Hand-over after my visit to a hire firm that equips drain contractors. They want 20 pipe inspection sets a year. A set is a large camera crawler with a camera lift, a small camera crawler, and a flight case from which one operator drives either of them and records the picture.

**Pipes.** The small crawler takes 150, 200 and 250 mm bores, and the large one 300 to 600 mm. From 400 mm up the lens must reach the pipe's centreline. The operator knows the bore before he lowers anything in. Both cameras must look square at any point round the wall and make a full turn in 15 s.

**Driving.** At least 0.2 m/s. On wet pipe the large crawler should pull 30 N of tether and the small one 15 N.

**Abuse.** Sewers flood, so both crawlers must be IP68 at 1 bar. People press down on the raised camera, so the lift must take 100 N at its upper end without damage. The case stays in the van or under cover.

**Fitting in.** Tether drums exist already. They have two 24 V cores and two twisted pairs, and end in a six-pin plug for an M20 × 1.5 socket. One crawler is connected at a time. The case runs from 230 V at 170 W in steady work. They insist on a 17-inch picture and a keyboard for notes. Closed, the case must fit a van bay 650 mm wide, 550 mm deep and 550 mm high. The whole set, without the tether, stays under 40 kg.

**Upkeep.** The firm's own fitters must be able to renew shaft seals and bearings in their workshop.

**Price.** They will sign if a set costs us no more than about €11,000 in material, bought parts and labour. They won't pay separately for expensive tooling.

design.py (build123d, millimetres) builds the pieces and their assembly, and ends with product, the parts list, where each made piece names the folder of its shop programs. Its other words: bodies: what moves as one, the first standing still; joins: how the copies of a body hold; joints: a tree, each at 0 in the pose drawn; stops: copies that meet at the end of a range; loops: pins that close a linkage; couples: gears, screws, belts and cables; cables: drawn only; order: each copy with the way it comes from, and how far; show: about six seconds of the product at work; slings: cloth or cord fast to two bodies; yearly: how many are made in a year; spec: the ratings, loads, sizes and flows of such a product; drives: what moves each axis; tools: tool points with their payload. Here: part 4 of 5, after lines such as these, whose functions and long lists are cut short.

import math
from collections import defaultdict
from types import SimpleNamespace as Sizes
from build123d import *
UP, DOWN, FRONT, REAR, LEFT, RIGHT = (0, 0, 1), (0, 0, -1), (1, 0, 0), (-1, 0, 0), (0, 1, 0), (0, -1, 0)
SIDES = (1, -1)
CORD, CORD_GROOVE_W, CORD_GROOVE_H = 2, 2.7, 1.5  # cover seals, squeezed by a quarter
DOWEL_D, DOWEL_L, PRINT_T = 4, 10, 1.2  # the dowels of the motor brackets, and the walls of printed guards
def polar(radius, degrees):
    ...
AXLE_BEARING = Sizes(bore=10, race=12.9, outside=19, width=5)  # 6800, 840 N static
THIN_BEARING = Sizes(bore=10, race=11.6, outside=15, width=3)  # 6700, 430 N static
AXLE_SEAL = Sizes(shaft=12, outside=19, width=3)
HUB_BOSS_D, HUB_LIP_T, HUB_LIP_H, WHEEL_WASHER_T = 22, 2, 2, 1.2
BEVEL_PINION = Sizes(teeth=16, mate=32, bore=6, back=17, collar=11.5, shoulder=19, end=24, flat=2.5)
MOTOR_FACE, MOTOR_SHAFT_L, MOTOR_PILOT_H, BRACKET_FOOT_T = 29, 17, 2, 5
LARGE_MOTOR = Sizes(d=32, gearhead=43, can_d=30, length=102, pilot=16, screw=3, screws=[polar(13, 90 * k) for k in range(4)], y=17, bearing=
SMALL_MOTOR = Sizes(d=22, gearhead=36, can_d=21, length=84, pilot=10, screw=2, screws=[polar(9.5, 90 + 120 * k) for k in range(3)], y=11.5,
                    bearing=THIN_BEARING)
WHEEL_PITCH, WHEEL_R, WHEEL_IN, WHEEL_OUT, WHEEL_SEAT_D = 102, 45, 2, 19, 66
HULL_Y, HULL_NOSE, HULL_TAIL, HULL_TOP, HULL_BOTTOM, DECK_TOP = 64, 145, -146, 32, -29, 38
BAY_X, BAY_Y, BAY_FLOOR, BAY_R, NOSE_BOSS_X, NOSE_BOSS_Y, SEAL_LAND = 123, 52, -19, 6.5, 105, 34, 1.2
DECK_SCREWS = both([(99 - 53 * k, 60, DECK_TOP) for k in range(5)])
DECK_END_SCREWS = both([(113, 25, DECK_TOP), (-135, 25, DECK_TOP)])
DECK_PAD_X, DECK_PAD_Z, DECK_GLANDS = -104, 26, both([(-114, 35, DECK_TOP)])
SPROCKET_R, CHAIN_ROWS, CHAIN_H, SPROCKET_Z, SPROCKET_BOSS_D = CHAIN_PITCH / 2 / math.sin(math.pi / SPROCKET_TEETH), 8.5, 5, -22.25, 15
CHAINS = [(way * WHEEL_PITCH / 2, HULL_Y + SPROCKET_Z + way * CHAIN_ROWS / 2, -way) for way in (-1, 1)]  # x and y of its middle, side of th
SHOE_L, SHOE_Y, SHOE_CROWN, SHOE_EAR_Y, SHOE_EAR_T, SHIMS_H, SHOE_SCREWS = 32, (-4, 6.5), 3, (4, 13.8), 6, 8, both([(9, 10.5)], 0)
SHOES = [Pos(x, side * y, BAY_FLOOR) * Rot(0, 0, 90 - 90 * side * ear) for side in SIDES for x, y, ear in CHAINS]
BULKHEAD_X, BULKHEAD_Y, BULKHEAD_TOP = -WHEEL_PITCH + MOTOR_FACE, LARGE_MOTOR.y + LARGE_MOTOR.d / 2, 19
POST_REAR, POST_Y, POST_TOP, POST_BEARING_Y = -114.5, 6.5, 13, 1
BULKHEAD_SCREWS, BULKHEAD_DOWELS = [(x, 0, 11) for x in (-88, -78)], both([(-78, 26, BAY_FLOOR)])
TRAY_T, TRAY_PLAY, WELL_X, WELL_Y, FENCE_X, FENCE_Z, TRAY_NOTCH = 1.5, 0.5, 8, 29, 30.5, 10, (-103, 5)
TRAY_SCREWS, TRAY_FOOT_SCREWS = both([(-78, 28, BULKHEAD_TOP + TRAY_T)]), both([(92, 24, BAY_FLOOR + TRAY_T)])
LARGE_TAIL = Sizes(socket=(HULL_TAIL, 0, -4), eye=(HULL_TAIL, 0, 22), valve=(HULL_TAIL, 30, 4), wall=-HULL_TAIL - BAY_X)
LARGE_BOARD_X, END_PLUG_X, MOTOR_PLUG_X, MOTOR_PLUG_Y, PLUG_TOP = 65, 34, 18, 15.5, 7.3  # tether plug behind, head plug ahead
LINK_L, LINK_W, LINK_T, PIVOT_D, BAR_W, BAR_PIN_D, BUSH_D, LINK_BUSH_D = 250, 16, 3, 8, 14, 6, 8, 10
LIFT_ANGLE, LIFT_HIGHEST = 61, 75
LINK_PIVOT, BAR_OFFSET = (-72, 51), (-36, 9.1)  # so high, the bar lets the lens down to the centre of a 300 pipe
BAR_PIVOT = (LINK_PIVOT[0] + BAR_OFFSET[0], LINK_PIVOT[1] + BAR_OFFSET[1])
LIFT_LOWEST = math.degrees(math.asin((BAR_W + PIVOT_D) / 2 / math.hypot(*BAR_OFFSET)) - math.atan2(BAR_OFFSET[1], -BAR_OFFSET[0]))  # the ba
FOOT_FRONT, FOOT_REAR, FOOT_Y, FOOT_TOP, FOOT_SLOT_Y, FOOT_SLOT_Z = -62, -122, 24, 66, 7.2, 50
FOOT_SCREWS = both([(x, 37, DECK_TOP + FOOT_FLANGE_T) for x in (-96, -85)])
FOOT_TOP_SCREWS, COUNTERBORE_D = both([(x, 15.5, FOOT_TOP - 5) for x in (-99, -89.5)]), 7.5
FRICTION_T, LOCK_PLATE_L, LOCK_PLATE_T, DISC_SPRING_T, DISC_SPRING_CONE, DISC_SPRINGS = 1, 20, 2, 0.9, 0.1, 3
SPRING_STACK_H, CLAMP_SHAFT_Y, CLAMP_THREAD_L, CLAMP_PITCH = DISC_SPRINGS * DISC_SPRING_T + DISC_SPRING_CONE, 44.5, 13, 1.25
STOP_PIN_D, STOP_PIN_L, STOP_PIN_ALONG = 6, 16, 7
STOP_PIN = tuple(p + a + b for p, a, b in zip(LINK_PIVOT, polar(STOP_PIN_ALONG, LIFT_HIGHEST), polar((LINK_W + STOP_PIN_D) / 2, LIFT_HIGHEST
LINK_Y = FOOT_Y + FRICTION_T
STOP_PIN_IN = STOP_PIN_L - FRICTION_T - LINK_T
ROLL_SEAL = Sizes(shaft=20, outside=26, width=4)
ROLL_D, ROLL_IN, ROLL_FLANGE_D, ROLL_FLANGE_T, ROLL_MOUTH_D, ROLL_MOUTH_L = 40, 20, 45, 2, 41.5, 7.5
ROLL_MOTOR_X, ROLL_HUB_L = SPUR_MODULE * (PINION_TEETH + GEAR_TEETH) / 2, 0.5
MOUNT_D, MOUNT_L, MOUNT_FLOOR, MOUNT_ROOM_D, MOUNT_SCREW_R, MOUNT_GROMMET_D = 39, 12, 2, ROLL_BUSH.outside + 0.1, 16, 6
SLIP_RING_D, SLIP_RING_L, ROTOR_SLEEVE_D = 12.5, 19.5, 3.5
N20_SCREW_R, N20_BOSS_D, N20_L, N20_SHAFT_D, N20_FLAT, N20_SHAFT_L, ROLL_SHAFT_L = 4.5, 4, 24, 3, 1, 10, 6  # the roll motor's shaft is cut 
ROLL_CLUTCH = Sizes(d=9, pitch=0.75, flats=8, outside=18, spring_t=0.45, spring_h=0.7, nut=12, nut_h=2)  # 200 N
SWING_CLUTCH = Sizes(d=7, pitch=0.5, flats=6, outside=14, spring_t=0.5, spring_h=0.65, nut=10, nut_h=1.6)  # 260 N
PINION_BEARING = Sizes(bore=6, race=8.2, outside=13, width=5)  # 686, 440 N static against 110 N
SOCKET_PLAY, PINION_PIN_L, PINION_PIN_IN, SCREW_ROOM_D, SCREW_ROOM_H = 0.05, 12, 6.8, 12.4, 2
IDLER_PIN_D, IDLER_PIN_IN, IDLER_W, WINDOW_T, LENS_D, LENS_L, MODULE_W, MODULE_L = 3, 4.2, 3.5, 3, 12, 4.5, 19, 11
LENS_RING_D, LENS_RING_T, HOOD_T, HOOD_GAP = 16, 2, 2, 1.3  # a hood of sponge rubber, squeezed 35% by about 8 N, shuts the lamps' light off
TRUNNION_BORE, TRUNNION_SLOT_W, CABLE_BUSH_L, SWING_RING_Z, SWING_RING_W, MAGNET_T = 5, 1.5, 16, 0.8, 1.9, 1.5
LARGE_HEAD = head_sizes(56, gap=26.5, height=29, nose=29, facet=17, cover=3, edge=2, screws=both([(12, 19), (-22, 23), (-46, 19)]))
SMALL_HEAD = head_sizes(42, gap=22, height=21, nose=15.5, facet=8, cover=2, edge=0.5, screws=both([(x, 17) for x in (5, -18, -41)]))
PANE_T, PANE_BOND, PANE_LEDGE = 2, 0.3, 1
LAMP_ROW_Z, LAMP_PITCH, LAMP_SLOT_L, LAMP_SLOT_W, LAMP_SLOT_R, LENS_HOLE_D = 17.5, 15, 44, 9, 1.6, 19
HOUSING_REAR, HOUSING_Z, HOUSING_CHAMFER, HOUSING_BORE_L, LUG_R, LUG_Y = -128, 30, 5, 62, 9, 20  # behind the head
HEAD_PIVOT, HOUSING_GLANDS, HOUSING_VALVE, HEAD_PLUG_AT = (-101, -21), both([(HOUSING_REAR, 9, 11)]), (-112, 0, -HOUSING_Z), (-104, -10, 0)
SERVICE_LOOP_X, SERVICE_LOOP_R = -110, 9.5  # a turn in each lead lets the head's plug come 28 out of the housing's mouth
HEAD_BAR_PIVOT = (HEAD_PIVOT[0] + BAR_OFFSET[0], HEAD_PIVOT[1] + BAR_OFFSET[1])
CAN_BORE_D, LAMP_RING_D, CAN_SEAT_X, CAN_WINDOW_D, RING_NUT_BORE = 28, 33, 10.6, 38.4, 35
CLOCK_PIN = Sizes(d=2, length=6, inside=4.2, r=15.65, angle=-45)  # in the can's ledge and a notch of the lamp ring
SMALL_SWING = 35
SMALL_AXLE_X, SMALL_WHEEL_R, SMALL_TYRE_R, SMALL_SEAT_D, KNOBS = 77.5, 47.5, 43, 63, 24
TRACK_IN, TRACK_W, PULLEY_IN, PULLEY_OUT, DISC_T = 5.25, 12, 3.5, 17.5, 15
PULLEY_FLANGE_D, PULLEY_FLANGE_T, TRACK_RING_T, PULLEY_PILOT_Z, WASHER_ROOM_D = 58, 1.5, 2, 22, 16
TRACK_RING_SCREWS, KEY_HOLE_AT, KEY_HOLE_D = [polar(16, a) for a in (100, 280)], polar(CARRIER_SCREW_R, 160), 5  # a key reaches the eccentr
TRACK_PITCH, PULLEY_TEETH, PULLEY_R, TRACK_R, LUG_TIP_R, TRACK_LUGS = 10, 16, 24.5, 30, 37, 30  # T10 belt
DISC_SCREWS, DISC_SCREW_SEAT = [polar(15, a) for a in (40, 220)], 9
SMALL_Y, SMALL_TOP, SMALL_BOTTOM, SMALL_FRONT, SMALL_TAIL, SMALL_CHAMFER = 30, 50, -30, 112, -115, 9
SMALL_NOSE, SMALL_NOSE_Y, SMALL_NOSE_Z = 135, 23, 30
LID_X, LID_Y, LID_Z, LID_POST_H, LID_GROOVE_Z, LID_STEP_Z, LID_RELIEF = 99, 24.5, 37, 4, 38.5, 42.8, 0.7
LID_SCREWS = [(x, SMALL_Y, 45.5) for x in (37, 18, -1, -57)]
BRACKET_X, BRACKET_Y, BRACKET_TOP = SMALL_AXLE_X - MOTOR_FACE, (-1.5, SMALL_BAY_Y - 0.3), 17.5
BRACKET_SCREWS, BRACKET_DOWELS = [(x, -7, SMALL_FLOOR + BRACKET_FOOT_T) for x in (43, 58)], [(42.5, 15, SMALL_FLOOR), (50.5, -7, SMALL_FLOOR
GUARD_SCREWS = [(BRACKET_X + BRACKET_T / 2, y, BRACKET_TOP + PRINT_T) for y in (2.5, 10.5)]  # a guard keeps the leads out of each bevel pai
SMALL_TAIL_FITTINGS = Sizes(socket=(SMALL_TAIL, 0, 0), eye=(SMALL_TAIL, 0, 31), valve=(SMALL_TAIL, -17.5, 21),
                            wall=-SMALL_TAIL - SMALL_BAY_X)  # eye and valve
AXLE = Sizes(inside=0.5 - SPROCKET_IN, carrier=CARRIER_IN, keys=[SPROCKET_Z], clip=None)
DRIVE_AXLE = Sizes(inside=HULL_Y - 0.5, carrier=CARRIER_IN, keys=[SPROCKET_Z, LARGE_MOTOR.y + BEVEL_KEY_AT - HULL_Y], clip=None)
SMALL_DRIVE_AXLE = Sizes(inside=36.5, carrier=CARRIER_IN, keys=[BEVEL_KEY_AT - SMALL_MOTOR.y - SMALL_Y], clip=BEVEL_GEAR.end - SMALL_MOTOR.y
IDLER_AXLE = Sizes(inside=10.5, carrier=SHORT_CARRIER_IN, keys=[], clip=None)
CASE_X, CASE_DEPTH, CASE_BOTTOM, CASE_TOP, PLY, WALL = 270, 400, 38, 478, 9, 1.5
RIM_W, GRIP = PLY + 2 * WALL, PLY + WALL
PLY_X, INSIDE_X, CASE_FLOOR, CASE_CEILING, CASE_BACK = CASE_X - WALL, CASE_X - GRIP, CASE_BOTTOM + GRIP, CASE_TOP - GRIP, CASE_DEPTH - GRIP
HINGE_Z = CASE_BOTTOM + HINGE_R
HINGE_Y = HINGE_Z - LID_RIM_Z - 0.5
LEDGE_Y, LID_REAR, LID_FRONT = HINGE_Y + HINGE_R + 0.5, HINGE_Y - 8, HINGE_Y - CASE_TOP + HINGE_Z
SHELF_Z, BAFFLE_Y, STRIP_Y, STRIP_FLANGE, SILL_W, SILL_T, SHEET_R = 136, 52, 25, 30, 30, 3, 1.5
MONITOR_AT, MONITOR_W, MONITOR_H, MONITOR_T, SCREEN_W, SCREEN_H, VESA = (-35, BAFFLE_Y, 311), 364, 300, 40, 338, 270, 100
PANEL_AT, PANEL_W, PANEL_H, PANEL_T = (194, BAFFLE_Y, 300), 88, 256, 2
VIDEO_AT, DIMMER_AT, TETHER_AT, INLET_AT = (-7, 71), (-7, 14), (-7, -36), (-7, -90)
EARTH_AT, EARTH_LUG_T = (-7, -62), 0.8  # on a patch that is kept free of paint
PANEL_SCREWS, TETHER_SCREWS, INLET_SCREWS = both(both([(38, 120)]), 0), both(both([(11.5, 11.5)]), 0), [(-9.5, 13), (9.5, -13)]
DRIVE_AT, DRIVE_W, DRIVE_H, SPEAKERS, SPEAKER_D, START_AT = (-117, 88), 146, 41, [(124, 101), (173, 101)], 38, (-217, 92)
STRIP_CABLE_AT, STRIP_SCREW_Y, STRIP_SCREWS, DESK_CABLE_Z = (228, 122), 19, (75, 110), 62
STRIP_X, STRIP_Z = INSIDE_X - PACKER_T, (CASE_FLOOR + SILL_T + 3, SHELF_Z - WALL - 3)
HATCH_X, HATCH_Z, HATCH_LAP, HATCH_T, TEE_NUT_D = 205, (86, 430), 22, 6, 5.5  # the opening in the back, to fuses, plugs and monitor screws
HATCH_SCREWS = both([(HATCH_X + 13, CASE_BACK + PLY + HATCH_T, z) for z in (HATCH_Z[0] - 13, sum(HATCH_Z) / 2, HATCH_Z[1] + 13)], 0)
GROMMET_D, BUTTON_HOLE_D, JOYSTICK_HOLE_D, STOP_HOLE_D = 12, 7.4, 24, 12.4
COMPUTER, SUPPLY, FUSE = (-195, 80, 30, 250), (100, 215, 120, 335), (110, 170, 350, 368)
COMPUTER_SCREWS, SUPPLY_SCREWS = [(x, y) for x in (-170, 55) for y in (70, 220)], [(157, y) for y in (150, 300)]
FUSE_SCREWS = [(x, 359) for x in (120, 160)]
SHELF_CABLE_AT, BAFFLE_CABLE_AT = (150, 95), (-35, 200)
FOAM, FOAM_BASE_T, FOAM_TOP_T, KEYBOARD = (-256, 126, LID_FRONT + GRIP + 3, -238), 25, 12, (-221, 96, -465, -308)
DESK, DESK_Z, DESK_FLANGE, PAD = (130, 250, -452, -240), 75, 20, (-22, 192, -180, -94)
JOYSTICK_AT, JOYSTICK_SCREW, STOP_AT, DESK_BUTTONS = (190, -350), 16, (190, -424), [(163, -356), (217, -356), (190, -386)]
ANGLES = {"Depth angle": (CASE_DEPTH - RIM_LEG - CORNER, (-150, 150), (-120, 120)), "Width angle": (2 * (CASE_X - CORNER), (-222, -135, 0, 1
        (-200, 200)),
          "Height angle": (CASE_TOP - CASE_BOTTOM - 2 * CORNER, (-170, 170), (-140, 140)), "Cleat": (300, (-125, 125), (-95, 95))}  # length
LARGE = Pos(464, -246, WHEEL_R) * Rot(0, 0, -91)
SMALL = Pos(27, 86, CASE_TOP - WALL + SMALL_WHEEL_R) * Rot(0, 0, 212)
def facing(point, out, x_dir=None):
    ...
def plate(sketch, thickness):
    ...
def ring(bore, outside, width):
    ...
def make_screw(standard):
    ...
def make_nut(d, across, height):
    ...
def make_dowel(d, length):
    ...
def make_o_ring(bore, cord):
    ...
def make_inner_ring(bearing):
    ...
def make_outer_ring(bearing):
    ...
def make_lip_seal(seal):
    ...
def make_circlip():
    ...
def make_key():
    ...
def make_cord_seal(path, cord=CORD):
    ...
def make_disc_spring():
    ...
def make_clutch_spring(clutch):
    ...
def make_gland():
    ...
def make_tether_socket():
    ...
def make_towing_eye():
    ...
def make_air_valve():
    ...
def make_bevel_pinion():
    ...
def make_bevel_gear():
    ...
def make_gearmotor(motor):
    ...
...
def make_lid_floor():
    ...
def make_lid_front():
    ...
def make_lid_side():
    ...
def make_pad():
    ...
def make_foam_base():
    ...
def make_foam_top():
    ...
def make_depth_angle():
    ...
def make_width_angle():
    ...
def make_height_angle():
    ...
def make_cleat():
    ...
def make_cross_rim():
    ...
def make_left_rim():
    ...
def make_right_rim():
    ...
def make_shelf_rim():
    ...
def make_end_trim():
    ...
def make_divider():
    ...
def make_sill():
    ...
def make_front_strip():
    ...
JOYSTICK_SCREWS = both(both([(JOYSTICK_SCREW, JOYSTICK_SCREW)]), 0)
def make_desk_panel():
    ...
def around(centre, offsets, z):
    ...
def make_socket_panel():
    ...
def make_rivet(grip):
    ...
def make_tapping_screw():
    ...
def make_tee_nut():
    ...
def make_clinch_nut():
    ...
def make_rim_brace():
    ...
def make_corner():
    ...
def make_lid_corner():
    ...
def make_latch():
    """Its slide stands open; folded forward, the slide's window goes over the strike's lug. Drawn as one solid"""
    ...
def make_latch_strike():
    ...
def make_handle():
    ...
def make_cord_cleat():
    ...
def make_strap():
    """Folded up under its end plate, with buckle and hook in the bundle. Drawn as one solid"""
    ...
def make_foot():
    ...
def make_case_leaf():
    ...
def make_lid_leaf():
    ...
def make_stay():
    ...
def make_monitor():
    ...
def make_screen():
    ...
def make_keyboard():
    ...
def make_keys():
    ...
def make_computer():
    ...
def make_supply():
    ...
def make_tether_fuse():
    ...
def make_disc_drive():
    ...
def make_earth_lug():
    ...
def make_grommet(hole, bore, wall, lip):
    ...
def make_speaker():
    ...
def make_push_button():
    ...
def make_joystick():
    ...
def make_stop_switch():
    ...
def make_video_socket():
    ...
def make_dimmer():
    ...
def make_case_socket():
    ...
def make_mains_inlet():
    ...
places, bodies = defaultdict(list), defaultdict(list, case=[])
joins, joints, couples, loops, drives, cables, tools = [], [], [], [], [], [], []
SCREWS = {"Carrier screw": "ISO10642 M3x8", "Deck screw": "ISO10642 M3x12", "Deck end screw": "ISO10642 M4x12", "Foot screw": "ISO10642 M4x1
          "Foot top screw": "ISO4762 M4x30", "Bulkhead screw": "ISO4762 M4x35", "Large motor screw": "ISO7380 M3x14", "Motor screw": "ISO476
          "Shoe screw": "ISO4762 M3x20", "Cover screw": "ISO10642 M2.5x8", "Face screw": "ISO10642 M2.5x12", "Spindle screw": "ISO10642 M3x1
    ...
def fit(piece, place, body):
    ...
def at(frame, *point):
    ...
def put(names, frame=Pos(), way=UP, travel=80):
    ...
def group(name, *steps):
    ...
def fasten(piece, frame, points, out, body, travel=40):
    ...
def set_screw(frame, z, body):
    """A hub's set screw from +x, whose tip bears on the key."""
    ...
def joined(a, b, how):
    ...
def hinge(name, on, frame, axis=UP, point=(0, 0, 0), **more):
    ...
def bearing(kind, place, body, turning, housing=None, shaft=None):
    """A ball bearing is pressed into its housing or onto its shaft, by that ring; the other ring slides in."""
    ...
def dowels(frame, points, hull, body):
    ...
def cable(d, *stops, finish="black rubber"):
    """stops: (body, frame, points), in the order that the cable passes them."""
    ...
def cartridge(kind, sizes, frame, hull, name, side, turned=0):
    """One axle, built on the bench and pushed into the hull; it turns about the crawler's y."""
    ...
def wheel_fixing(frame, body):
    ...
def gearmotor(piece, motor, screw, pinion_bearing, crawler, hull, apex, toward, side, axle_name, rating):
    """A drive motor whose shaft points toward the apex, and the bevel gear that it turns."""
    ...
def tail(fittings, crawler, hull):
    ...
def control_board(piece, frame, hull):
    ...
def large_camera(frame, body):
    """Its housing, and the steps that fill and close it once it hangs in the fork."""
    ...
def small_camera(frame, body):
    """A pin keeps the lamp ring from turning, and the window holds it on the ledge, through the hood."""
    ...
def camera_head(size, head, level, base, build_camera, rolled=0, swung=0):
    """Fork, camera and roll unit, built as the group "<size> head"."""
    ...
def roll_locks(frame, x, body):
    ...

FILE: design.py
def lift(hull):
    """The parallelogram, with the large head on it."""
    link_frame = lambda pivot, y: LARGE * facing((pivot[0], y, pivot[1]), LEFT, (polar(1, LIFT_ANGLE)[0], 0, polar(1, LIFT_ANGLE)[1]))
    top = [p + reach for p, reach in zip(LINK_PIVOT, polar(LINK_L, LIFT_ANGLE))]
    head = LARGE * Pos(top[0] - HEAD_PIVOT[0], 0, top[1] - HEAD_PIVOT[1])
    foot, housing, bar_frame = fit("Lift foot", LARGE, hull), fit("Roll housing", head, "head level"), link_frame(BAR_PIVOT, -BAR_W / 2)
    bar, shaft = fit("Lift bar", bar_frame, "bar"), joined(fit("Clamp shaft", link_frame(LINK_PIVOT, 0), hull), foot, "press")
    bushes = [joined(fit("Bar bush", bar_frame * Pos(x, 0, 0), "bar"), bar, "press") for x in (0, LINK_L)]
    pins = [joined(fit("Bar pin", link_frame(BAR_PIVOT, -LUG_Y) * Pos(x, 0, 0), body), host, "press") for x, body,
            host in ((0, hull, foot), (LINK_L, "head level", housing))]
    stops = [put(joined(fit("Stop pin", LARGE * facing((STOP_PIN[0], side * (FOOT_Y - STOP_PIN_IN), STOP_PIN[1]), (0, side, 0)), hull), foot, "press"), LARGE,
                 (0, side, 0)) for side in SIDES]
    steps = [put(foot, LARGE), put(shaft, LARGE, LEFT, 130), *stops, group("lift bar", put(bar, bar_frame), put(bushes, bar_frame)),
             put("@lift bar", bar_frame, FRONT), put(pins[0], LARGE, LEFT, 100), put(housing, bar_frame, FRONT), put(pins[1], LARGE, LEFT)]
    for side, name in zip(SIDES, ("lift", "right link")):
        out = (0, side, 0)
        low, high = (LARGE * facing((x, side * FOOT_Y, z), out, FRONT) for x, z in (LINK_PIVOT, top))
        frame, spring = link_frame(LINK_PIVOT, LINK_Y if side > 0 else -LINK_Y - LINK_T), 2 * FRICTION_T + LINK_T + LOCK_PLATE_T
        stack = (("Friction washer", FRICTION_T + LINK_T), ("Lock plate", spring - LOCK_PLATE_T), ("Disc spring", spring),
                 ("Clamp nut", spring + SPRING_STACK_H))
        washers, side_link = [fit("Friction washer", low, hull), fit("Friction washer", high, "head level")], fit("Side link", frame, name)
        eyes = [joined(fit("Link bush", frame * Pos(x, 0, 0.1), name), side_link, "press") for x in (0, LINK_L)]
        steps += [put(washers, low), group(side_link, put(side_link, frame), put(eyes, frame)), put(f"@{side_link}", low),
                  put(fit("Link screw", high, "head level"), high),
                  *[put(fit(piece, low * Pos(0, 0, z), hull), low) for piece, z in stack]]
        limits = {"range": [LIFT_LOWEST - LIFT_ANGLE, LIFT_HIGHEST - LIFT_ANGLE], "holds_by": [washers[0], side_link]} if side > 0 else {}
        hinge(name, hull, LARGE, RIGHT, (LINK_PIVOT[0], side * (LINK_Y + LINK_T / 2), LINK_PIVOT[1]), **limits)
    hinge("bar", hull, LARGE, RIGHT, (BAR_PIVOT[0], 0, BAR_PIVOT[1]))
    hinge("head level", "lift", head, RIGHT, (HEAD_PIVOT[0], LINK_Y + LINK_T / 2, HEAD_PIVOT[1]))
    for body, (x, z), y in (("right link", HEAD_PIVOT, -LINK_Y - LINK_T / 2), ("bar", HEAD_BAR_PIVOT, 0)):
        loops.append({"between": [body, "head level"], "at": at(head, x, y, z), "axis": list(direction(LARGE, RIGHT))})
    steps += [put([fit("Gland", head * facing(p, REAR), "head level") for p in HOUSING_GLANDS], head, REAR),
              put(fit("Air valve", head * facing(HOUSING_VALVE, DOWN), "head level"), head, DOWN, 20)]
    steps = [group("lift frame", *steps), put("@lift frame", LARGE), fasten("Foot screw", LARGE, FOOT_SCREWS, UP, hull),
             fasten("Foot top screw", LARGE, FOOT_TOP_SCREWS, UP, hull), put(fit("Head plug", head * facing(HEAD_PLUG_AT, FRONT, UP), "head level"), head, FRONT)]

    (x, y, z), (hx, hy, hz), (px, py, _), tray = DECK_GLANDS[0], HOUSING_GLANDS[0], HEAD_PLUG_AT, BULKHEAD_TOP + TRAY_T + 2.5
    along_bar = lambda share, y, behind: (share * LINK_L, behind, y + BAR_W / 2)
    inside = lambda side: (hull, LARGE, [(LARGE_BOARD_X + END_PLUG_X, side * 3, DECK_PAD_Z - PLUG_TOP), (97, side * 9, 5), (85, side * 23, 1),
                                         (64, side * 25, 10), (42, side * 25, tray - 1), (10, side * 27, tray), (-55, side * y, tray), (x + 14, side * y, tray),
                                         (x + 4, side * y, tray + 3), (x, side * y, HULL_TOP + 2), (x, side * y, z + 16)])
    entry = lambda side: ("head level", head, [(hx - 18, side * hy, hz), (hx + 4, side * hy, hz)])
    # Behind the glands the jackets end, and the twisted cores make a service loop on their way to the plug.
    for side, (y0, y1), to_plug in ((1, (6.5, 3.5), [(px, 1, 13.5), (px + 1, -5, 15.3), (px + 0.5, py + 0.5, 11.5), (px, py, 6)]),
                                    (-1, (-5.8, -2.8), [(px + 1, -5, 12.5), (px + 4.5, py + 1, 10.5), (px + 5, py, 6)])):
        turns = [(SERVICE_LOOP_X + u, y0 + (y1 - y0) * k / 8, hz - SERVICE_LOOP_R + v) for k in range(9) for u, v in [polar(SERVICE_LOOP_R, 90 - 45 * k)]]
        cable(2.4, ("head level", head, [(hx + 4, side * hy, hz), *turns, *to_plug]))
    mount = LARGE_HEAD.seat - ROLL_IN - MOUNT_L
    cable(2.6, ("head level", head, [(mount - 1, 0, 0), (mount - 7, 0, -3), (mount - 11, -2, -10), (px, -7, -12), (px, py, -6)]))
    cable(1.2, ("head level", head, [(mount - N20_L, ROLL_MOTOR_X, -2), (mount - N20_L - 3.6, 12.5, -5.5), (mount - N20_L - 3, 8, -11), (mount - N20_L, 1, -13),
                                     (px - 6, py + 3, -12), (px - 5, py, -6)]))
    cable(4.5, inside(1), ("bar", bar_frame, [along_bar(0.2, 24, -26), along_bar(0.4, 4, -20), along_bar(0.58, -28, -20)]),
          ("head level", head, [(hx - 50, -54, -52), (hx - 44, -44, -14), (hx - 34, -20, 6)]), entry(-1))
    cable(3.5, inside(-1), ("bar", bar_frame, [along_bar(0.18, -18, -20), along_bar(0.3, -3, -13), along_bar(0.45, 0, -12), along_bar(0.7, 0, -12),
                                               along_bar(0.85, 1, -16)]), ("head level", head, [(hx - 40, 5, -8)]), entry(1), finish="#7f939c rubber")
    return steps + camera_head("large", LARGE_HEAD, head, "head level", large_camera) + roll_locks(head, LARGE_HEAD.seat, "head level")


def large_crawler():
    hull, rating, plugs, tray = "large hull", {"rated": 3, "peak": 3.8, "speed": 370}, DECK_PAD_Z - PLUG_TOP, BULKHEAD_TOP + TRAY_T + 2.5
    body, bulkhead = fit("Hull", LARGE, hull), fit("Bulkhead", LARGE, hull)
    bench, axles, wheels = [put(bulkhead, LARGE)], [], []
    shoes = [put([fit("Chain shoe", LARGE * shoe, hull) for shoe in SHOES], LARGE),
             put([fit("Shim pack", LARGE * Pos(p), hull) for p in shoe_screws(SHOE_EAR_T)], LARGE),
             fasten("Shoe screw", LARGE, shoe_screws(SHOE_EAR_T + SHIMS_H), UP, hull, 80)]
    for side, hand in zip(SIDES, ("left", "right")):
        names, out = [f"{hand} {place} axle" for place in ("rear", "middle", "front")], (0, side, 0)
        frames = [LARGE * facing((x, side * HULL_Y, 0), out, UP) for x in (-WHEEL_PITCH, 0, WHEEL_PITCH)]
        motor, gear, gear_screw = gearmotor("Large motor", LARGE_MOTOR, "Large motor screw", "Pinion bearing", LARGE, hull,
                                            (-WHEEL_PITCH, side * LARGE_MOTOR.y, 0), REAR, side, names[0], rating)
        post = LARGE * facing((-WHEEL_PITCH, side * POST_BEARING_Y, 0), out)
        bench += [put(bearing("Axle bearing", post, hull, names[0], bulkhead), post), *motor]
        sprockets = [fit("Sprocket", frame * Pos(0, 0, SPROCKET_Z), name) for frame, name in zip(frames, names)]
        chains = [fit("Chain", LARGE * facing((x, side * y, 0), LEFT, UP), hull) for x, y, _ in CHAINS]
        # The chains are endless: they are laid round the sprockets on the bench and lowered with them. A hexagon key passes between their rows.
        axles += [gear, group(f"{hand} chains", put(sprockets, LARGE), *[set_screw(frame, SPROCKET_Z, name) for frame, name in zip(frames, names)],
                              *[{"put": [chain], "in_place": "wound"} for chain in chains]), put(f"@{hand} chains", LARGE)]
        for k, (frame, name) in enumerate(zip(frames, names)):
            axles += cartridge(*(("Axle", AXLE) if k else ("Drive axle", DRIVE_AXLE)), frame, hull, name, side)
            hub = fit("Hub", frame, name)
            wheels += [group(f"{name} wheel", put(hub, frame), put(joined(fit("Tyre", frame, name), hub, "glue"), frame, DOWN)), put(f"@{name} wheel", frame),
                       *wheel_fixing(frame, name)]
        axles.append(gear_screw)
        for k, chain in enumerate(chains):
            couples.append({"follows": names[k + 1], "drive": names[k], "between": [sprockets[k + 1], sprockets[k]], "belt": chain})
        loop = [(BULKHEAD_X + LARGE_MOTOR.length, LARGE_MOTOR.y, 0), (45, 20, -7), (66, 23, -15), (88, 18, -13), (90, 8, -8), (72, 8, -12), (55, 12, -7),
                (58, 16, 3), (75, MOTOR_PLUG_Y, 6), (LARGE_BOARD_X + MOTOR_PLUG_X, MOTOR_PLUG_Y, plugs)]
        cable(4, (hull, LARGE, [(x, side * y, z) for x, y, z in loop]))
    cable(4, (hull, LARGE, [(HULL_TAIL + 6, 0, LARGE_TAIL.socket[2]), (-130.5, 0, -4), (-122, 0, -0.5), (-118.5, 0, 9.5), (-115, 0, 19.5), (-106, 0, tray),
                            (-96, 0, tray), (6, 0, tray), (17, 0, 19), (25, 0, 8), (38, -2.5, -7), (60, -2.5, -14), (78, 0, -4), (66, 2.5, 8), (42, 2.5, 5),
                            (LARGE_BOARD_X - END_PLUG_X, 0, plugs)]))
    return [put(body, LARGE), dowels(LARGE, BULKHEAD_DOWELS, body, hull), *shoes, group("large motors", *bench), put("@large motors", LARGE),
            fasten("Bulkhead screw", LARGE, BULKHEAD_SCREWS, UP, hull, 80), *axles, *tail(LARGE_TAIL, LARGE, hull),
            put(fit("Cable tray", LARGE, hull), LARGE), fasten("Board screw", LARGE, TRAY_SCREWS + TRAY_FOOT_SCREWS, UP, hull, 80),
            put(fit("Deck seal", LARGE * Pos(0, 0, -CORD_GROOVE_H / 2), hull), LARGE),
            group("deck", put(fit("Deck", LARGE, hull), LARGE),
                  *control_board("Control board", LARGE * facing((LARGE_BOARD_X, 0, DECK_PAD_Z), DOWN, FRONT), hull),
                  put([fit("Gland", LARGE * Pos(p), hull) for p in DECK_GLANDS], LARGE)),
            put("@deck", LARGE), fasten("Deck screw", LARGE, DECK_SCREWS, UP, hull), fasten("Deck end screw", LARGE, DECK_END_SCREWS, UP, hull), *lift(hull),
            *wheels]


def small_crawler():
    hull, rating, plugs = "small hull", {"rated": 0.93, "peak": 1.45, "speed": 525}, LID_Z - LID_POST_H - PLUG_TOP
    body = fit("Small hull", SMALL, hull)
    steps, axles, running = [put(body, SMALL)], [], []
    for side, hand in zip(SIDES, ("left", "right")):
        half, names = SMALL * Rot(0, 0, 90 + 90 * side), [f"small {hand} axle", f"small {hand} idler"]  # the right side is the left one turned end for end
        motor, gear, gear_screw = gearmotor("Small motor", SMALL_MOTOR, "Motor screw", "Small pinion bearing", SMALL, hull,
                                            (-side * SMALL_AXLE_X, -side * SMALL_MOTOR.y, 0), (-side, 0, 0), side, names[0], rating)
        steps += [dowels(half, BRACKET_DOWELS, body, hull), group(f"small {hand} motor", put(fit("Motor bracket", half, hull), half), *motor),
                  put(f"@small {hand} motor", SMALL, UP, 100), fasten("Foot screw", half, BRACKET_SCREWS, UP, hull, 100)]
        axles.append(gear)
        pulleys, outer = [], []
        for name, kind, x, turned in zip(names, (("Small drive axle", SMALL_DRIVE_AXLE), ("Idler axle", IDLER_AXLE)), (SMALL_AXLE_X, -SMALL_AXLE_X),
                                         (0, -4.5 * 360 / PULLEY_TEETH)):
            frame = half * facing((x, -SMALL_Y, 0), RIGHT, UP)
            axles += cartridge(*kind, frame, hull, name, side, turned)
            frame = frame * Rot(0, 0, turned)
            guide, wheel = frame * Pos(0, 0, PULLEY_OUT), frame * Pos(0, 0, PULLEY_OUT + TRACK_RING_T)
            pulleys.append(fit("Pulley", frame, name))
            disc = fit("Wheel disc", wheel, name)
            running += [put(pulleys[-1], frame), *wheel_fixing(frame, name)]
            outer += [put(fit("Track ring", guide, name), guide), fasten("Cover screw", wheel, [(*p, 0) for p in TRACK_RING_SCREWS], UP, name),
                      group(f"{name} wheel", put(disc, wheel), put(joined(fit("Small tyre", wheel * Rot(0, 0, -turned), name), disc, "glue"), wheel, DOWN)),
                      put(f"@{name} wheel", wheel), fasten("Disc screw", wheel, [(*p, DISC_SCREW_SEAT) for p in DISC_SCREWS], UP, name)]
        track = fit("Track", half * facing((0, -SMALL_Y - TRACK_IN, 0), RIGHT, UP), hull)
        couples.append({"follows": names[1], "drive": names[0], "between": pulleys[::-1], "belt": track})
        axles += [gear_screw, put(fit("Gear guard", half, hull), half), fasten("Board screw", half, GUARD_SCREWS, UP, hull)]
        running += [put(track, frame), *outer]
        cable(3, (hull, half, [(BRACKET_X - SMALL_MOTOR.length, SMALL_MOTOR.y, 4), (-42, SMALL_MOTOR.y + 3, 7), (-43, 19, 15), (-33, 21.5, 23), (-12, 22, 24)]),
              (hull, SMALL, [(x, -side * y, z) for x, y, z in ((-4, 22, 16), (4, 22, 8), (15, 21, 12), (MOTOR_PLUG_X, MOTOR_PLUG_Y, plugs))]))
    # The leads pass over the guards, and lie in service loops on the motors.
    cable(4, (hull, SMALL, [(SMALL_TAIL + 6, 0, 0), (-102, 2, 0.5), (-95, 5.5, 7), (-90, 7, 16.5), (-79, 8, 22), (-55, 9, 22.5), (-38, 12, 15), (-18, 12, 13.5),
                            (-6, 0, 13.5), (-16, -11, 13.5), (-29, -6, 15.5), (-END_PLUG_X, 0, plugs)]))
    mount = SMALL_NOSE - ROLL_IN - MOUNT_L
    cable(2.6, (hull, SMALL, [(mount - 1, 0, 0), (98, -2.2, 1.5), (94.5, -5, 8), (89, -7, 16), (79, -8, 21), (55, -9, 22), (38, -11, 15), (18, -11, 13),
                              (6, 0, 13), (16, 10, 13), (29, 6, 15.5), (END_PLUG_X, 0, plugs)]))
    cable(1.2, (hull, SMALL, [(mount - N20_L, ROLL_MOTOR_X, 2), (74.5, ROLL_MOTOR_X, 7), (73, 15, 17), (66, 16.5, 22), (50, 16.5, 22), (39, 9, 19),
                              (END_PLUG_X, 4, plugs)]))
    steps += [*axles, *tail(SMALL_TAIL_FITTINGS, SMALL, hull),
              *camera_head("small", SMALL_HEAD, SMALL * Pos(SMALL_NOSE - SMALL_HEAD.seat, 0, 0), hull, small_camera, 90, SMALL_SWING),
              *roll_locks(SMALL, SMALL_NOSE, hull),
              group("small lid", put(fit("Small lid", SMALL, hull), SMALL), put(fit("Small lid seal", SMALL, hull), SMALL, DOWN),
                    *control_board("Small control board", SMALL * facing((0, 0, LID_Z - LID_POST_H), DOWN, FRONT), hull)),
              put("@small lid", SMALL)]
    return steps + [fasten("Deck screw", SMALL, [(x, side * y, z) for x, y, z in LID_SCREWS], (0, side, 0), hull) for side in SIDES] + running


def riveted(stage):
    """A stage's angles, corners, rims and fittings come on from outside, and then its rivets, with room for the riveting tool."""
    body, steps, sets = "lid" if "lid" in stage else "case", [], defaultdict(list)
    for piece, frame, owner in trims:
        if owner == stage:
            way = ((1, 1, 0) if piece == "Cleat" else (-1, -1, 0) if piece in (*ANGLES, "Rim brace") else (-1, -1, -1) if "orner" in piece else
                   RIGHT if "rim" in piece else UP)
            steps.append(put(fit(piece, frame, body), frame, way, 40))
    for head, out, grip, owner in rivets:
        if owner == stage:
            sets[tuple(round(v) for v in out)].append(fit({GRIP: "Rivet", RIM_W: "Rim rivet"}.get(grip, "Long rivet"), facing(head, out), body))
    return steps + [put(names, way=out, travel=200) for out, names in sets.items()]

def buttons(face, points, body):
    return [put([fit(piece, face * Pos(*p, z), body) for p in points], face, way, 20) for piece, z,
            way in (("Push button", -WALL, DOWN), ("Button nut", 0, UP))]


def socket_panel(frame):
    on_panel = lambda point, z=PANEL_T: frame * Pos(point[0], point[1], z)
    screws = around(TETHER_AT, TETHER_SCREWS, PANEL_T + 2) + around(INLET_AT, INLET_SCREWS, PANEL_T + 2)
    sockets = (("Video socket", VIDEO_AT), ("Dimmer", DIMMER_AT), ("Case socket", TETHER_AT), ("Mains inlet", INLET_AT))
    x, y = EARTH_AT
    cable(3, ("case", frame, [(INLET_AT[0] + 5, INLET_AT[1], PANEL_T - 24), (x + 11, y - 20, -32), (x + 15, y - 6, -20), (x + 12, y, -4),
                              (x + 9, y, -EARTH_LUG_T)]), finish="#9cc02a plastic")
    return [group("socket panel", put(fit("Socket panel", frame, "case"), frame), put([fit(piece, on_panel(p), "case") for piece, p in sockets], frame),
                  put([fit("Panel nut", on_panel(p, -3), "case") for p in (VIDEO_AT, DIMMER_AT)], frame, DOWN),
                  fasten("Socket screw", frame, screws, UP, "case"),
                  put([fit("Socket nut", on_panel(p, -2.4), "case") for p in screws], frame, DOWN),
                  fasten("Earth screw", frame, [(*EARTH_AT, PANEL_T)], UP, "case"),
                  *[put(fit(piece, on_panel(EARTH_AT, z), "case"), frame, DOWN) for piece,
                    z in (("Earth lug", -EARTH_LUG_T), ("Earth nut", -EARTH_LUG_T - 3.2))]),
            put("@socket panel", frame), fasten("Panel screw", frame, [(*p, PANEL_T) for p in PANEL_SCREWS], UP, "case")]


def flight_case():
    here, across, on_baffle = Pos(), Pos(-INSIDE_X - PLY_X, 0, 0), lambda point: facing(point, RIGHT, FRONT)
    sockets, strip, monitor = on_baffle(PANEL_AT), on_baffle((0, STRIP_Y, 0)), on_baffle(MONITOR_AT)
    sides, back = [fit("Case side", place, "case") for place in (here, across)], fit("Case back", here, "case")
    packers = [joined(fit("Packer", facing((x, STRIP_Y, 0), FRONT, LEFT), "case"), wall, "glue") for x, wall in zip((STRIP_X, -INSIDE_X), sides)]
    box = [put(fit("Case bottom", here, "case")), put(sides, travel=450), put(packers, way=RIGHT), put(back, way=LEFT),
           put([joined(fit("Tee nut", facing((x, CASE_BACK, z), RIGHT), "case"), back, "press") for x, _, z in HATCH_SCREWS], way=RIGHT),
           *riveted("shell"), *riveted("cleats"), put(fit("Shelf", here, "case"), way=RIGHT, travel=400), *riveted("shelf"),
           put(fit("Baffle", here, "case"), way=RIGHT), *riveted("baffle"), put(fit("Case top", here, "case")), *riveted("top"), *riveted("rims")]
    # All equipment goes into the finished case, on screws: computer and supply from the front, over the sill, and the fuse by the hatch.
    slid_in = lambda names, *path: {"put": names, "path": [list(move) for move in path]}
    panel_strip = fit("Front strip", here, "case")
    equipment = [slid_in([fit("Computer", here, "case"), fit("Disc drive", on_baffle((DRIVE_AT[0], COMPUTER[2], DRIVE_AT[1])), "case")],
                         (0, 0, SILL_T + 0.5), (0, -COMPUTER[3] - 10, 0), (0, 0, 450)),
                 slid_in([fit("Supply", here, "case")], (0, 0, SILL_T + 3), (0, -SUPPLY[3] - 5, 0), (0, 0, 450)),
                 slid_in([fit("Tether fuse", here, "case")], (0, 0, HATCH_Z[0] + 2 - CASE_FLOOR), (0, 80, 0)),
                 fasten("Equipment screw", here, [(*p, CASE_FLOOR - PLY) for p in COMPUTER_SCREWS + SUPPLY_SCREWS + FUSE_SCREWS], DOWN, "case"),
                 put([fit("Monitor", monitor, "case"), fit("Screen", monitor, "case")], monitor), fasten("Equipment screw", here, VESA_SCREWS, LEFT, "case"),
                 *socket_panel(sockets),
                 group("front strip", put(panel_strip),
                       *[put([joined(fit("Clinch nut", facing(p, (-side, 0, 0)), "case"), panel_strip, "press") for p in strip_screws(side * (STRIP_X - WALL))],
                             way=(-side, 0, 0), travel=20) for side in SIDES],
                       put([fit("Speaker", strip * Pos(*p), "case") for p in SPEAKERS], strip),
                       put([fit("Speaker nut", strip * Pos(*p, -WALL - 5), "case") for p in SPEAKERS], strip, DOWN),
                       put(fit("Grommet", strip * Pos(*STRIP_CABLE_AT), "case"), strip), *buttons(strip, [START_AT], "case")),
                 put("@front strip", strip), *[fasten("Equipment screw", here, strip_screws(side * PLY_X), (side, 0, 0), "case") for side in SIDES],
                 put(fit("Hatch", here, "case"), way=LEFT), fasten("Equipment screw", here, HATCH_SCREWS, LEFT, "case")]
    desk, bed = Pos(0, 0, DESK_Z), Pos(0, 0, CASE_FLOOR + FOAM_BASE_T)
    keyboard = bed * Pos((KEYBOARD[0] + KEYBOARD[1]) / 2, (KEYBOARD[2] + KEYBOARD[3]) / 2)
    floor, foam, walls = fit("Lid floor", here, "lid"), fit("Foam base", Pos(0, 0, CASE_FLOOR),
            "lid"), [fit("Lid side", place, "lid") for place in (here, across)]
    lid = [put(floor), *riveted("lid feet"), put(walls), put(fit("Lid front", here, "lid")),
           put([joined(fit("End trim", facing((x, LID_REAR, CASE_FLOOR), UP, REAR), "lid"), wall, "glue") for x, wall in zip((CASE_X, RIM_W - CASE_X), walls)],
               way=LEFT),
           group("desk", put(fit("Desk panel", here, "lid")), put(fit("Grommet", facing((STRIP_CABLE_AT[0], DESK[3], DESK_CABLE_Z), LEFT), "lid"), way=LEFT),
                 put(fit("Joystick", desk * Pos(*JOYSTICK_AT, -WALL), "lid"), way=DOWN),
                 fasten("Socket screw", desk, around(JOYSTICK_AT, JOYSTICK_SCREWS, 0), UP, "lid"),
                 *buttons(desk, DESK_BUTTONS, "lid"), put(fit("Stop switch", desk * Pos(*STOP_AT), "lid")),
                 put(fit("Stop nut", desk * Pos(*STOP_AT, -WALL - 3), "lid"), way=DOWN)),
           put("@desk"), *riveted("lid"), put(joined(fit("Pad", here, "lid"), floor, "glue")), put(joined(foam, floor, "glue")),
           put(joined(fit("Foam top", bed, "lid"), foam, "glue")),
           put(joined(fit("Divider", facing((FOAM[1] + WALL, FOAM[3], CASE_FLOOR + FOAM_BASE_T + FOAM_TOP_T + WALL), RIGHT, REAR), "lid"), foam, "glue")),
           put([joined(fit("Keyboard", keyboard, "lid"), foam, "glue"), fit("Keys", keyboard, "lid")])]
    pin = facing((0, HINGE_Y, HINGE_Z), FRONT, LEFT)
    # Open, the lid stands on its feet, or hangs on its stays over the edge of the van bay; shut, the two latches hold it
    hinge("lid", "case", pin, range=[-90, 0], holds_by="hand")
    to_computer = lambda shift: ("case", here, [(246 + shift, -10, 68), (233 + shift, 6, 112),
                                                *[(STRIP_CABLE_AT[0] + shift, STRIP_Y + y, STRIP_CABLE_AT[1]) for y in (-4, 8)], (200, 75 + shift, 115),
                                                (COMPUTER[1], 90 + shift, 110)])
    cable(5, ("lid", here, [(JOYSTICK_AT[0] + 10, JOYSTICK_AT[1] + 20, DESK_CABLE_Z), (STRIP_CABLE_AT[0], -280, DESK_CABLE_Z),
                            (STRIP_CABLE_AT[0], -225, DESK_CABLE_Z), (248, -110, 55)]), to_computer(1.8))
    cable(3.5, ("lid", here, [(KEYBOARD[1] - 20, KEYBOARD[3], 90), (92, -275, 89), (104, -236, 88), (122, -204, 58), (200, -190, 52), (242, -110, 54)]),
          to_computer(-2.6))
    for k, (x, z) in enumerate(SPEAKERS):
        cable(2.5, ("case", here, [(x, STRIP_Y + 25, z), (x - 12, 62 + 4 * k, z), (COMPUTER[1], 62 + 4 * k, z)]))
    cable(2.5, ("case", here, [(START_AT[0], STRIP_Y + WALL + 12, START_AT[1]), (START_AT[0], 55, START_AT[1]), (COMPUTER[0], 70, START_AT[1])]))
    cable(5, ("case", here, [(SUPPLY[0], 160, 75), (COMPUTER[1], 160, 75)]))
    cable(3, ("lid", here, [(*STOP_AT, DESK_Z - 20), (*DESK_BUTTONS[2], DESK_CABLE_Z - 1), (214, -378, 58), (*DESK_BUTTONS[1], DESK_CABLE_Z - 1),
                            (219, -336, 58), (JOYSTICK_AT[0] + 14, JOYSTICK_AT[1] + 19, DESK_CABLE_Z)]))
    cable(3, ("lid", here, [(*DESK_BUTTONS[0], DESK_CABLE_Z - 1), (164, -326, 58), (185, -318, 60), (JOYSTICK_AT[0] + 10, JOYSTICK_AT[1] + 20, DESK_CABLE_Z)]))
    cable(3, ("case", here, [(COMPUTER[1], 140, 70), (SUPPLY[0], 140, 70)]))
    cable(5, ("case", here, [(FUSE[0] + 15, SUPPLY[3], 70), (FUSE[0] + 15, FUSE[2], 70)]))
    to_fuse = [(160, 125, 110), (155, 315, 108), (155, 350, 100), (155, 359, CASE_FLOOR + 35)]
    for (u, v), behind, d, (du, dv), end in ((INLET_AT, 22, 6, (0, 0), [(180, SUPPLY[2], 80)]), (TETHER_AT, 22, 6, (10, 0), to_fuse),
                                             (VIDEO_AT, 8, 6, (-10, 0), [(COMPUTER[1], 118, 115)]),
                                             (TETHER_AT, 22, 4, (5, -9), [(COMPUTER[1], 100, 88)]), (DIMMER_AT, 14, 3, (-5, -9), [(COMPUTER[1], 80, 95)])):
        x, z, hole = PANEL_AT[0] + u, PANEL_AT[2] + v, (SHELF_CABLE_AT[0] + du, SHELF_CABLE_AT[1] + dv)
        cable(d, ("case", here, [(x, BAFFLE_Y + behind, z), (x - 5, 100 + du, z - 12), (*hole, 165), (*hole, 125), *end]))
    cable(6, ("case", here, [(BAFFLE_CABLE_AT[0], BAFFLE_Y, BAFFLE_CABLE_AT[1]), (BAFFLE_CABLE_AT[0] + 10, 90, 198), (125, 108, 175),
                             (SHELF_CABLE_AT[0], 106, 140), (120, 106, 112), (COMPUTER[1], 106, 100)]))
    return [*box, put([fit("Case leaf", pin, "case"), fit("Lid leaf", pin, "lid")], way=DOWN), group("lid", *lid), put("@lid", way=RIGHT),
            put([fit("Stay", Pos(x, 0, 0), "case") for x in (INSIDE_X - 2 * WALL, WALL - INSIDE_X)], way=RIGHT),
            *[step for stage in ("case hinge", "lid hinge", "rims stay", "lid stay") for step in riveted(stage)], *equipment]


def copies(piece, shape):
    return [place * shape for place in places[piece]]


def screws(piece):
    return copies(piece, make_screw(SCREWS[piece]))


order = [*flight_case(), group("large crawler", *large_crawler()), put("@large crawler", travel=100), group("small crawler", *small_crawler()),
         put("@small crawler", travel=100)]

if __name__ == "__main__":
    assembly = Compound(children=[
        *copies("Hull", make_hull()),  # Hull
        *copies("Deck", make_deck()),  # Deck
        *copies("Bulkhead", make_bulkhead()),  # Bulkhead
        *copies("Chain shoe", make_chain_shoe()),  # Chain shoe
        *copies("Cable tray", make_cable_tray()),  # Cable tray
        *copies("Carrier", make_carrier()),  # Carrier
        *copies("Short carrier", make_short_carrier()),  # Short carrier
        *copies("Spacer", make_spacer()),  # Spacer
        *copies("Short spacer", make_short_spacer()),  # Short spacer
        *copies("Axle", make_axle()),  # Axle
        *copies("Drive axle", make_drive_axle()),  # Drive axle
        *copies("Small drive axle", make_small_drive_axle()),  # Small drive axle
        *copies("Idler axle", make_idler_axle()),  # Idler axle
        *copies("Sprocket", make_sprocket()),  # Sprocket
        *copies("Hub", make_hub()),  # Hub
        *copies("Tyre", make_tyre()),  # Tyre
        *copies("Lift foot", make_lift_foot()),  # Lift foot
        *copies("Side link", make_side_link()),  # Side link
        *copies("Lift bar", make_lift_bar()),  # Lift bar
        *copies("Clamp shaft", make_clamp_shaft()),  # Clamp shaft
        *copies("Lock plate", make_lock_plate()),  # Lock plate
        *copies("Friction washer", make_friction_washer()),  # Friction washer
        *copies("Link screw", make_link_screw()),  # Link screw
        *copies("Roll housing", make_roll_housing()),  # Roll housing
        *copies("Roll carrier", make_roll_carrier()),  # Roll carrier
        *copies("Spindle", make_spindle()),  # Spindle
        *copies("Roll bush", make_roll_bush()),  # Roll bush
        *copies("Thrust plate", make_thrust_plate()),  # Thrust plate
        *copies("Roll pinion", make_roll_pinion()),  # Roll pinion
        *copies("Swing pinion", make_swing_pinion()),  # Swing pinion
        *copies("Roll gear", make_roll_gear()),  # Roll gear
        *copies("Roll clutch plate", make_roll_clutch_plate()),  # Roll clutch plate
        *copies("Roll mount", make_roll_mount()),  # Roll mount
        *copies("Fork", make_fork()),  # Fork
        *copies("Cheek cover", make_cheek_cover()),  # Cheek cover
        *copies("Idler", make_idler()),  # Idler
        *copies("Gear trunnion", make_gear_trunnion()),  # Gear trunnion
        *copies("Swing gear", make_swing_gear()),  # Swing gear
        *copies("Swing clutch plate", make_swing_clutch_plate()),  # Swing clutch plate
        *copies("Cable trunnion", make_cable_trunnion()),  # Cable trunnion
        *copies("Head board", make_head_board()),  # Head board
        *copies("Camera housing", make_camera_housing()),  # Camera housing
        *copies("Window gasket", make_window_gasket()),  # Window gasket
        *copies("Window frame", make_window_frame()),  # Window frame
        *copies("Face plate", make_face_plate()),  # Face plate
        *copies("Lens hood", make_lens_hood()),  # Lens hood
        *copies("Lamp board", make_lamp_board()),  # Lamp board
        *copies("Control board", make_control_board()),  # Control board
        *copies("Small control board", make_small_control_board()),  # Small control board
        *copies("Small hull", make_small_hull()),  # Small hull
        *copies("Small lid", make_small_lid()),  # Small lid
        *copies("Motor bracket", make_motor_bracket()),  # Motor bracket
        *copies("Gear guard", make_gear_guard()),  # Gear guard
        *copies("Pulley", make_pulley()),  # Pulley
        *copies("Track ring", make_track_ring()),  # Track ring
        *copies("Wheel disc", make_wheel_disc()),  # Wheel disc
        *copies("Small tyre", make_small_tyre()),  # Small tyre
        *copies("Small fork", make_small_fork()),  # Small fork
        *copies("Small cheek cover", make_small_cheek_cover()),  # Small cheek cover
        *copies("Small idler", make_small_idler()),  # Small idler
        *copies("Camera can", make_camera_can()),  # Camera can
        *copies("Ring nut", make_ring_nut()),  # Ring nut
        *copies("Small window gasket", make_small_window_gasket()),  # Small window gasket
        *copies("Lamp ring", make_lamp_ring()),  # Lamp ring
        *copies("Case top", make_case_top()),  # Case top
        *copies("Case bottom", make_case_bottom()),  # Case bottom
        *copies("Case side", make_case_side()),  # Case side
        *copies("Case back", make_case_back()),  # Case back
        *copies("Hatch", make_hatch()),  # Hatch
        *copies("Packer", make_packer()),  # Packer
        *copies("Shelf", make_shelf()),  # Shelf
        *copies("Baffle", make_baffle()),  # Baffle
        *copies("Lid floor", make_lid_floor()),  # Lid floor
        *copies("Lid front", make_lid_front()),  # Lid front
        *copies("Lid side", make_lid_side()),  # Lid side
        *copies("Pad", make_pad()),  # Pad
        *copies("Foam base", make_foam_base()),  # Foam base
        *copies("Foam top", make_foam_top()),  # Foam top
        *copies("Depth angle", make_depth_angle()),  # Depth angle
        *copies("Width angle", make_width_angle()),  # Width angle
        *copies("Height angle", make_height_angle()),  # Height angle
        *copies("Cleat", make_cleat()),  # Cleat
        *copies("Cross rim", make_cross_rim()),  # Cross rim
        *copies("Left rim", make_left_rim()),  # Left rim
        *copies("Right rim", make_right_rim()),  # Right rim
        *copies("Shelf rim", make_shelf_rim()),  # Shelf rim
        *copies("End trim", make_end_trim()),  # End trim
        *copies("Divider", make_divider()),  # Divider
        *copies("Sill", make_sill()),  # Sill
        *copies("Front strip", make_front_strip()),  # Front strip
        *copies("Desk panel", make_desk_panel()),  # Desk panel
        *copies("Socket panel", make_socket_panel()),  # Socket panel
        *copies("Axle bearing outer ring", make_outer_ring(AXLE_BEARING)),  # Axle bearing outer ring
        *copies("Axle bearing inner ring", make_inner_ring(AXLE_BEARING)),  # Axle bearing inner ring
        *copies("Swing pinion bearing outer ring", make_outer_ring(PINION_BEARING)),  # Swing pinion bearing outer ring
        *copies("Swing pinion bearing inner ring", make_inner_ring(PINION_BEARING)),  # Swing pinion bearing inner ring
        *copies("Swing bearing outer ring", make_outer_ring(THIN_BEARING)),  # Swing bearing outer ring
        *copies("Swing bearing inner ring", make_inner_ring(THIN_BEARING)),  # Swing bearing inner ring
        *copies("Pinion bearing outer ring", make_outer_ring(LARGE_MOTOR.bearing)),  # Pinion bearing outer ring
        *copies("Pinion bearing inner ring", make_inner_ring(LARGE_MOTOR.bearing)),  # Pinion bearing inner ring
        *copies("Small pinion bearing outer ring", make_outer_ring(SMALL_MOTOR.bearing)),  # Small pinion bearing outer ring
        *copies("Small pinion bearing inner ring", make_inner_ring(SMALL_MOTOR.bearing)),  # Small pinion bearing inner ring
        *copies("Axle seal", make_lip_seal(AXLE_SEAL)),  # Axle seal
        *copies("Roll seal", make_lip_seal(ROLL_SEAL)),  # Roll seal
        *copies("Circlip", make_circlip()),  # Circlip
        *copies("Key", make_key()),  # Key
        *copies("Dowel", make_dowel(DOWEL_D, DOWEL_L)),  # Dowel
        *copies("Shim pack", ring(3.2, 6, SHIMS_H)),  # Shim pack
        *copies("Axle O-ring", make_o_ring(AXLE_SEAL.shaft, 1.5)),  # Axle O-ring
        *copies("Roll shaft O-ring", make_o_ring(ROLL_SEAL.shaft, 1.5)),  # Roll shaft O-ring
        *copies("Carrier O-ring", make_o_ring(22.5, 1.5)),  # Carrier O-ring
        *copies("Roll O-ring", make_o_ring(37.5, 1.5)),  # Roll O-ring
        *copies("Spindle O-ring", make_o_ring(16, 1.5)),  # Spindle O-ring
        *copies("Trunnion O-ring", make_o_ring(THIN_BEARING.bore, 1.5)),  # Trunnion O-ring
        *copies("Neck O-ring", make_o_ring(6.5, 1)),  # Neck O-ring
        *copies("Slip ring pad", make_o_ring(9, 1.5)),  # Slip ring pad
        *copies("Deck seal", make_cord_seal(hull_bay(SEAL_LAND + CORD_GROOVE_W / 2).wire())),  # Deck seal
        *copies("Small lid seal", make_cord_seal(lid_outline(LID_GROOVE_Z + CORD_GROOVE_W / 2, CORD_GROOVE_H / 2).wire())),  # Small lid seal
        *copies("Cheek seal", make_cord_seal(cover_seal(LARGE_HEAD, 0.5).wire(), 1.5)),  # Cheek seal
        *copies("Small cheek seal", make_cord_seal(cover_seal(SMALL_HEAD, 0.5).wire(), 1.5)),  # Small cheek seal
        *copies("Large motor", make_gearmotor(LARGE_MOTOR)),  # Large motor
        *copies("Large motor shaft", make_motor_shaft(BEVEL_PINION.bore, BEVEL_PINION.flat, 11.9, MOTOR_SHAFT_L)),  # Large motor shaft
        *copies("Small motor", make_gearmotor(SMALL_MOTOR)),  # Small motor
        *copies("Small motor shaft", make_motor_shaft(BEVEL_PINION.bore, BEVEL_PINION.flat, 11.9, MOTOR_SHAFT_L)),  # Small motor shaft
        *copies("Head motor", make_n20_motor()),  # Head motor
        *copies("Head motor shaft", make_motor_shaft(N20_SHAFT_D, N20_FLAT, 6, N20_SHAFT_L)),  # Head motor shaft
        *copies("Roll motor", make_n20_motor()),  # Roll motor
        *copies("Roll motor shaft", make_motor_shaft(N20_SHAFT_D, N20_FLAT, 6, ROLL_SHAFT_L)),  # Roll motor shaft
        *copies("Bevel pinion", make_bevel_pinion()),  # Bevel pinion
        *copies("Bevel gear", make_bevel_gear()),  # Bevel gear
        *copies("Roll clutch spring", make_clutch_spring(ROLL_CLUTCH)),  # Roll clutch spring
        *copies("Roll clutch nut", make_nut(ROLL_CLUTCH.d, ROLL_CLUTCH.nut, ROLL_CLUTCH.nut_h)),  # Roll clutch nut
        *copies("Swing clutch spring", make_clutch_spring(SWING_CLUTCH)),  # Swing clutch spring
        *copies("Swing clutch nut", make_nut(SWING_CLUTCH.d, SWING_CLUTCH.nut, SWING_CLUTCH.nut_h)),  # Swing clutch nut
        *copies("Chain", make_chain()),  # Chain
        *copies("Track", make_track()),  # Track
        *copies("Slip ring", make_slip_ring()),  # Slip ring
        *copies("Slip ring rotor", make_slip_ring_rotor()),  # Slip ring rotor
        *copies("Rotor grommet", make_grommet(MOUNT_GROMMET_D, ROTOR_SLEEVE_D - 0.2, MOUNT_FLOOR, 1)),  # Rotor grommet
        *copies("Head plug", make_head_plug()),  # Head plug
        *copies("Magnet", ring(THIN_BEARING.bore, 15, MAGNET_T)),  # Magnet
        *copies("Camera module", make_camera_module()),  # Camera module
        *copies("Lens ring", ring(LENS_D, LENS_RING_D, LENS_RING_T)),  # Lens ring
        *copies("Window", pane(LENS_HOLE_D + 2 * PANE_LEDGE, PANE_T)),  # Window
        *copies("Lamp window", plate(lamp_slot(0, PANE_LEDGE), PANE_T)),  # Lamp window
        *copies("Small window", pane(CAN_WINDOW_D, WINDOW_T)),  # Small window
        *copies("Tether socket", make_tether_socket()),  # Tether socket
        *copies("Air valve", make_air_valve()),  # Air valve
        *copies("Towing eye", make_towing_eye()),  # Towing eye
        *copies("Gland", make_gland()),  # Gland
        *copies("Wheel washer", ring(5.3, 15, WHEEL_WASHER_T)),  # Wheel washer
        *copies("Cable bush", ring(4, TRUNNION_BORE - 0.05, CABLE_BUSH_L)),  # Cable bush
        *copies("Link bush", ring(PIVOT_D + 0.02, LINK_BUSH_D + 0.04, LINK_T - 0.2)),  # Link bush
        *copies("Bar bush", ring(BAR_PIN_D + 0.06, BUSH_D + 0.04, BAR_W)),  # Bar bush
        *copies("Bar pin", make_dowel(BAR_PIN_D, 2 * LUG_Y)),  # Bar pin
        *copies("Stop pin", make_dowel(STOP_PIN_D, STOP_PIN_L)),  # Stop pin
        *copies("Idler pin", make_dowel(IDLER_PIN_D, 8)),  # Idler pin
        *copies("Pinion pin", make_dowel(IDLER_PIN_D, PINION_PIN_L)),  # Pinion pin
        *copies("Clock pin", make_dowel(CLOCK_PIN.d, CLOCK_PIN.length)),  # Clock pin
        *copies("Disc spring", make_disc_spring()),  # Disc spring
        *copies("Clamp nut", make_nut(8, 13, 9.2)),  # Clamp nut
        *copies("Rivet", make_rivet(GRIP)),  # Rivet
        *copies("Rim rivet", make_rivet(RIM_W)),  # Rim rivet
        *copies("Long rivet", make_rivet(RIM_W + WALL)),  # Long rivet
        *copies("Panel screw", make_tapping_screw()),  # Panel screw
        *copies("Tee nut", make_tee_nut()),  # Tee nut
        *copies("Clinch nut", make_clinch_nut()),  # Clinch nut
        *copies("Corner", make_corner()),  # Corner
        *copies("Lid corner", make_lid_corner()),  # Lid corner
        *copies("Rim brace", make_rim_brace()),  # Rim brace
        *copies("Latch", make_latch()),  # Latch
        *copies("Latch strike", make_latch_strike()),  # Latch strike
        *copies("Handle", make_handle()),  # Handle
        *copies("Cord cleat", make_cord_cleat()),  # Cord cleat
        *copies("Strap", make_strap()),  # Strap
        *copies("Foot", make_foot()),  # Foot
        *copies("Case leaf", make_case_leaf()),  # Case leaf
        *copies("Lid leaf", make_lid_leaf()),  # Lid leaf
        *copies("Stay", make_stay()),  # Stay
        *copies("Monitor", make_monitor()),  # Monitor
        *copies("Screen", make_screen()),  # Screen
        *copies("Keyboard", make_keyboard()),  # Keyboard
        *copies("Keys", make_keys()),  # Keys
        *copies("Computer", make_computer()),  # Computer
        *copies("Disc drive", make_disc_drive()),  # Disc drive
        *copies("Supply", make_supply()),  # Supply
        *copies("Tether fuse", make_tether_fuse()),  # Tether fuse
        *copies("Speaker", make_speaker()),  # Speaker
        *copies("Speaker nut", ring(SPEAKER_D, 46, 5)),  # Speaker nut
        *copies("Grommet", make_grommet(GROMMET_D, 9, WALL, 2)),  # Grommet
        *copies("Push button", make_push_button()),  # Push button
        *copies("Button nut", make_nut(7, 10, 2)),  # Button nut
        *copies("Joystick", make_joystick()),  # Joystick
        *copies("Stop switch", make_stop_switch()),  # Stop switch
        *copies("Stop nut", make_nut(12, 15, 3)),  # Stop nut
        *copies("Video socket", make_video_socket()),  # Video socket
        *copies("Dimmer", make_dimmer()),  # Dimmer
        *copies("Panel nut", make_nut(10, 13, 3)),  # Panel nut
        *copies("Socket nut", make_nut(3, 5.5, 2.4)),  # Socket nut
        *copies("Earth nut", make_nut(4, 7, 3.2)),  # Earth nut
        *copies("Earth lug", make_earth_lug()),  # Earth lug
        *copies("Case socket", make_case_socket()),  # Case socket
        *copies("Mains inlet", make_mains_inlet()),  # Mains inlet
        *screws("Carrier screw"),  # Carrier screw
        *screws("Deck screw"),  # Deck screw
        *screws("Deck end screw"),  # Deck end screw
        *screws("Foot screw"),  # Foot screw
        *screws("Foot top screw"),  # Foot top screw
        *screws("Bulkhead screw"),  # Bulkhead screw
        *screws("Large motor screw"),  # Large motor screw
        *screws("Shoe screw"),  # Shoe screw
        *screws("Motor screw"),  # Motor screw
        *screws("Cover screw"),  # Cover screw
        *screws("Face screw"),  # Face screw
        *screws("Spindle screw"),  # Spindle screw
        *screws("Wheel screw"),  # Wheel screw
        *screws("Disc screw"),  # Disc screw
        *screws("Board screw"),  # Board screw
        *screws("Lamp screw"),  # Lamp screw
        *screws("Head board screw"),  # Head board screw
        *screws("Mount screw"),  # Mount screw
        *screws("Head motor screw"),  # Head motor screw
        *screws("Hub set screw"),  # Hub set screw
        *screws("Lock screw"),  # Lock screw
        *screws("Eccentric screw"),  # Eccentric screw
        *screws("Equipment screw"),  # Equipment screw
        *screws("Socket screw"),  # Socket screw
        *screws("Earth screw"),  # Earth screw
    ])


AL, PROFILE, SHEET, STAINLESS, NBR = "aluminium 6061-T6", "aluminium 6063-T6", "aluminium 5052-H32", "stainless steel 303", "rubber NBR"
SHAFT_STEEL = "stainless steel 316"  # under the seals, where sewer water would pit 303
BRIGHT, STEEL, PLATED, RUBBER, BLACK = "aluminium", "stainless steel", "chrome", "black rubber", "#141416 paint"
LARGE_GEARMOTOR, SMALL_GEARMOTOR = "geared DC motor 32 mm 24 V 30 W 51:1 with encoder", "geared DC motor 22 mm 24 V 14 W 41:1 with encoder"
HEAD_GEARMOTOR, SLIP_RING = "geared DC motor N20 12 V 1 W 1000:1", "capsule slip ring 12.5 mm, 12 ways, 2 A"
ROLL_GEARMOTOR = f"{HEAD_GEARMOTOR}, short shaft"
A4 = {"finish": STEEL, "material": "stainless steel 316"}
CASE_SCREWS = ("Equipment screw", "Socket screw", "Earth screw")
MONITOR, RECORDER = "LCD monitor 17 inch 24 V 25 W", "recording computer 24 V 40 W with disc drive, RS-485 and balanced video input"


def made(piece, material, finish, **more):
    return {piece: {"folder": piece.lower().replace(" ", "_"), "material": material, "finish": finish, **more}}


def bought(name, finish=None, material=None, grams=None, **more):
    return {"bought": name, **{word: v for word, v in (("finish", finish), ("material", material), ("grams", grams)) if v}, **more}
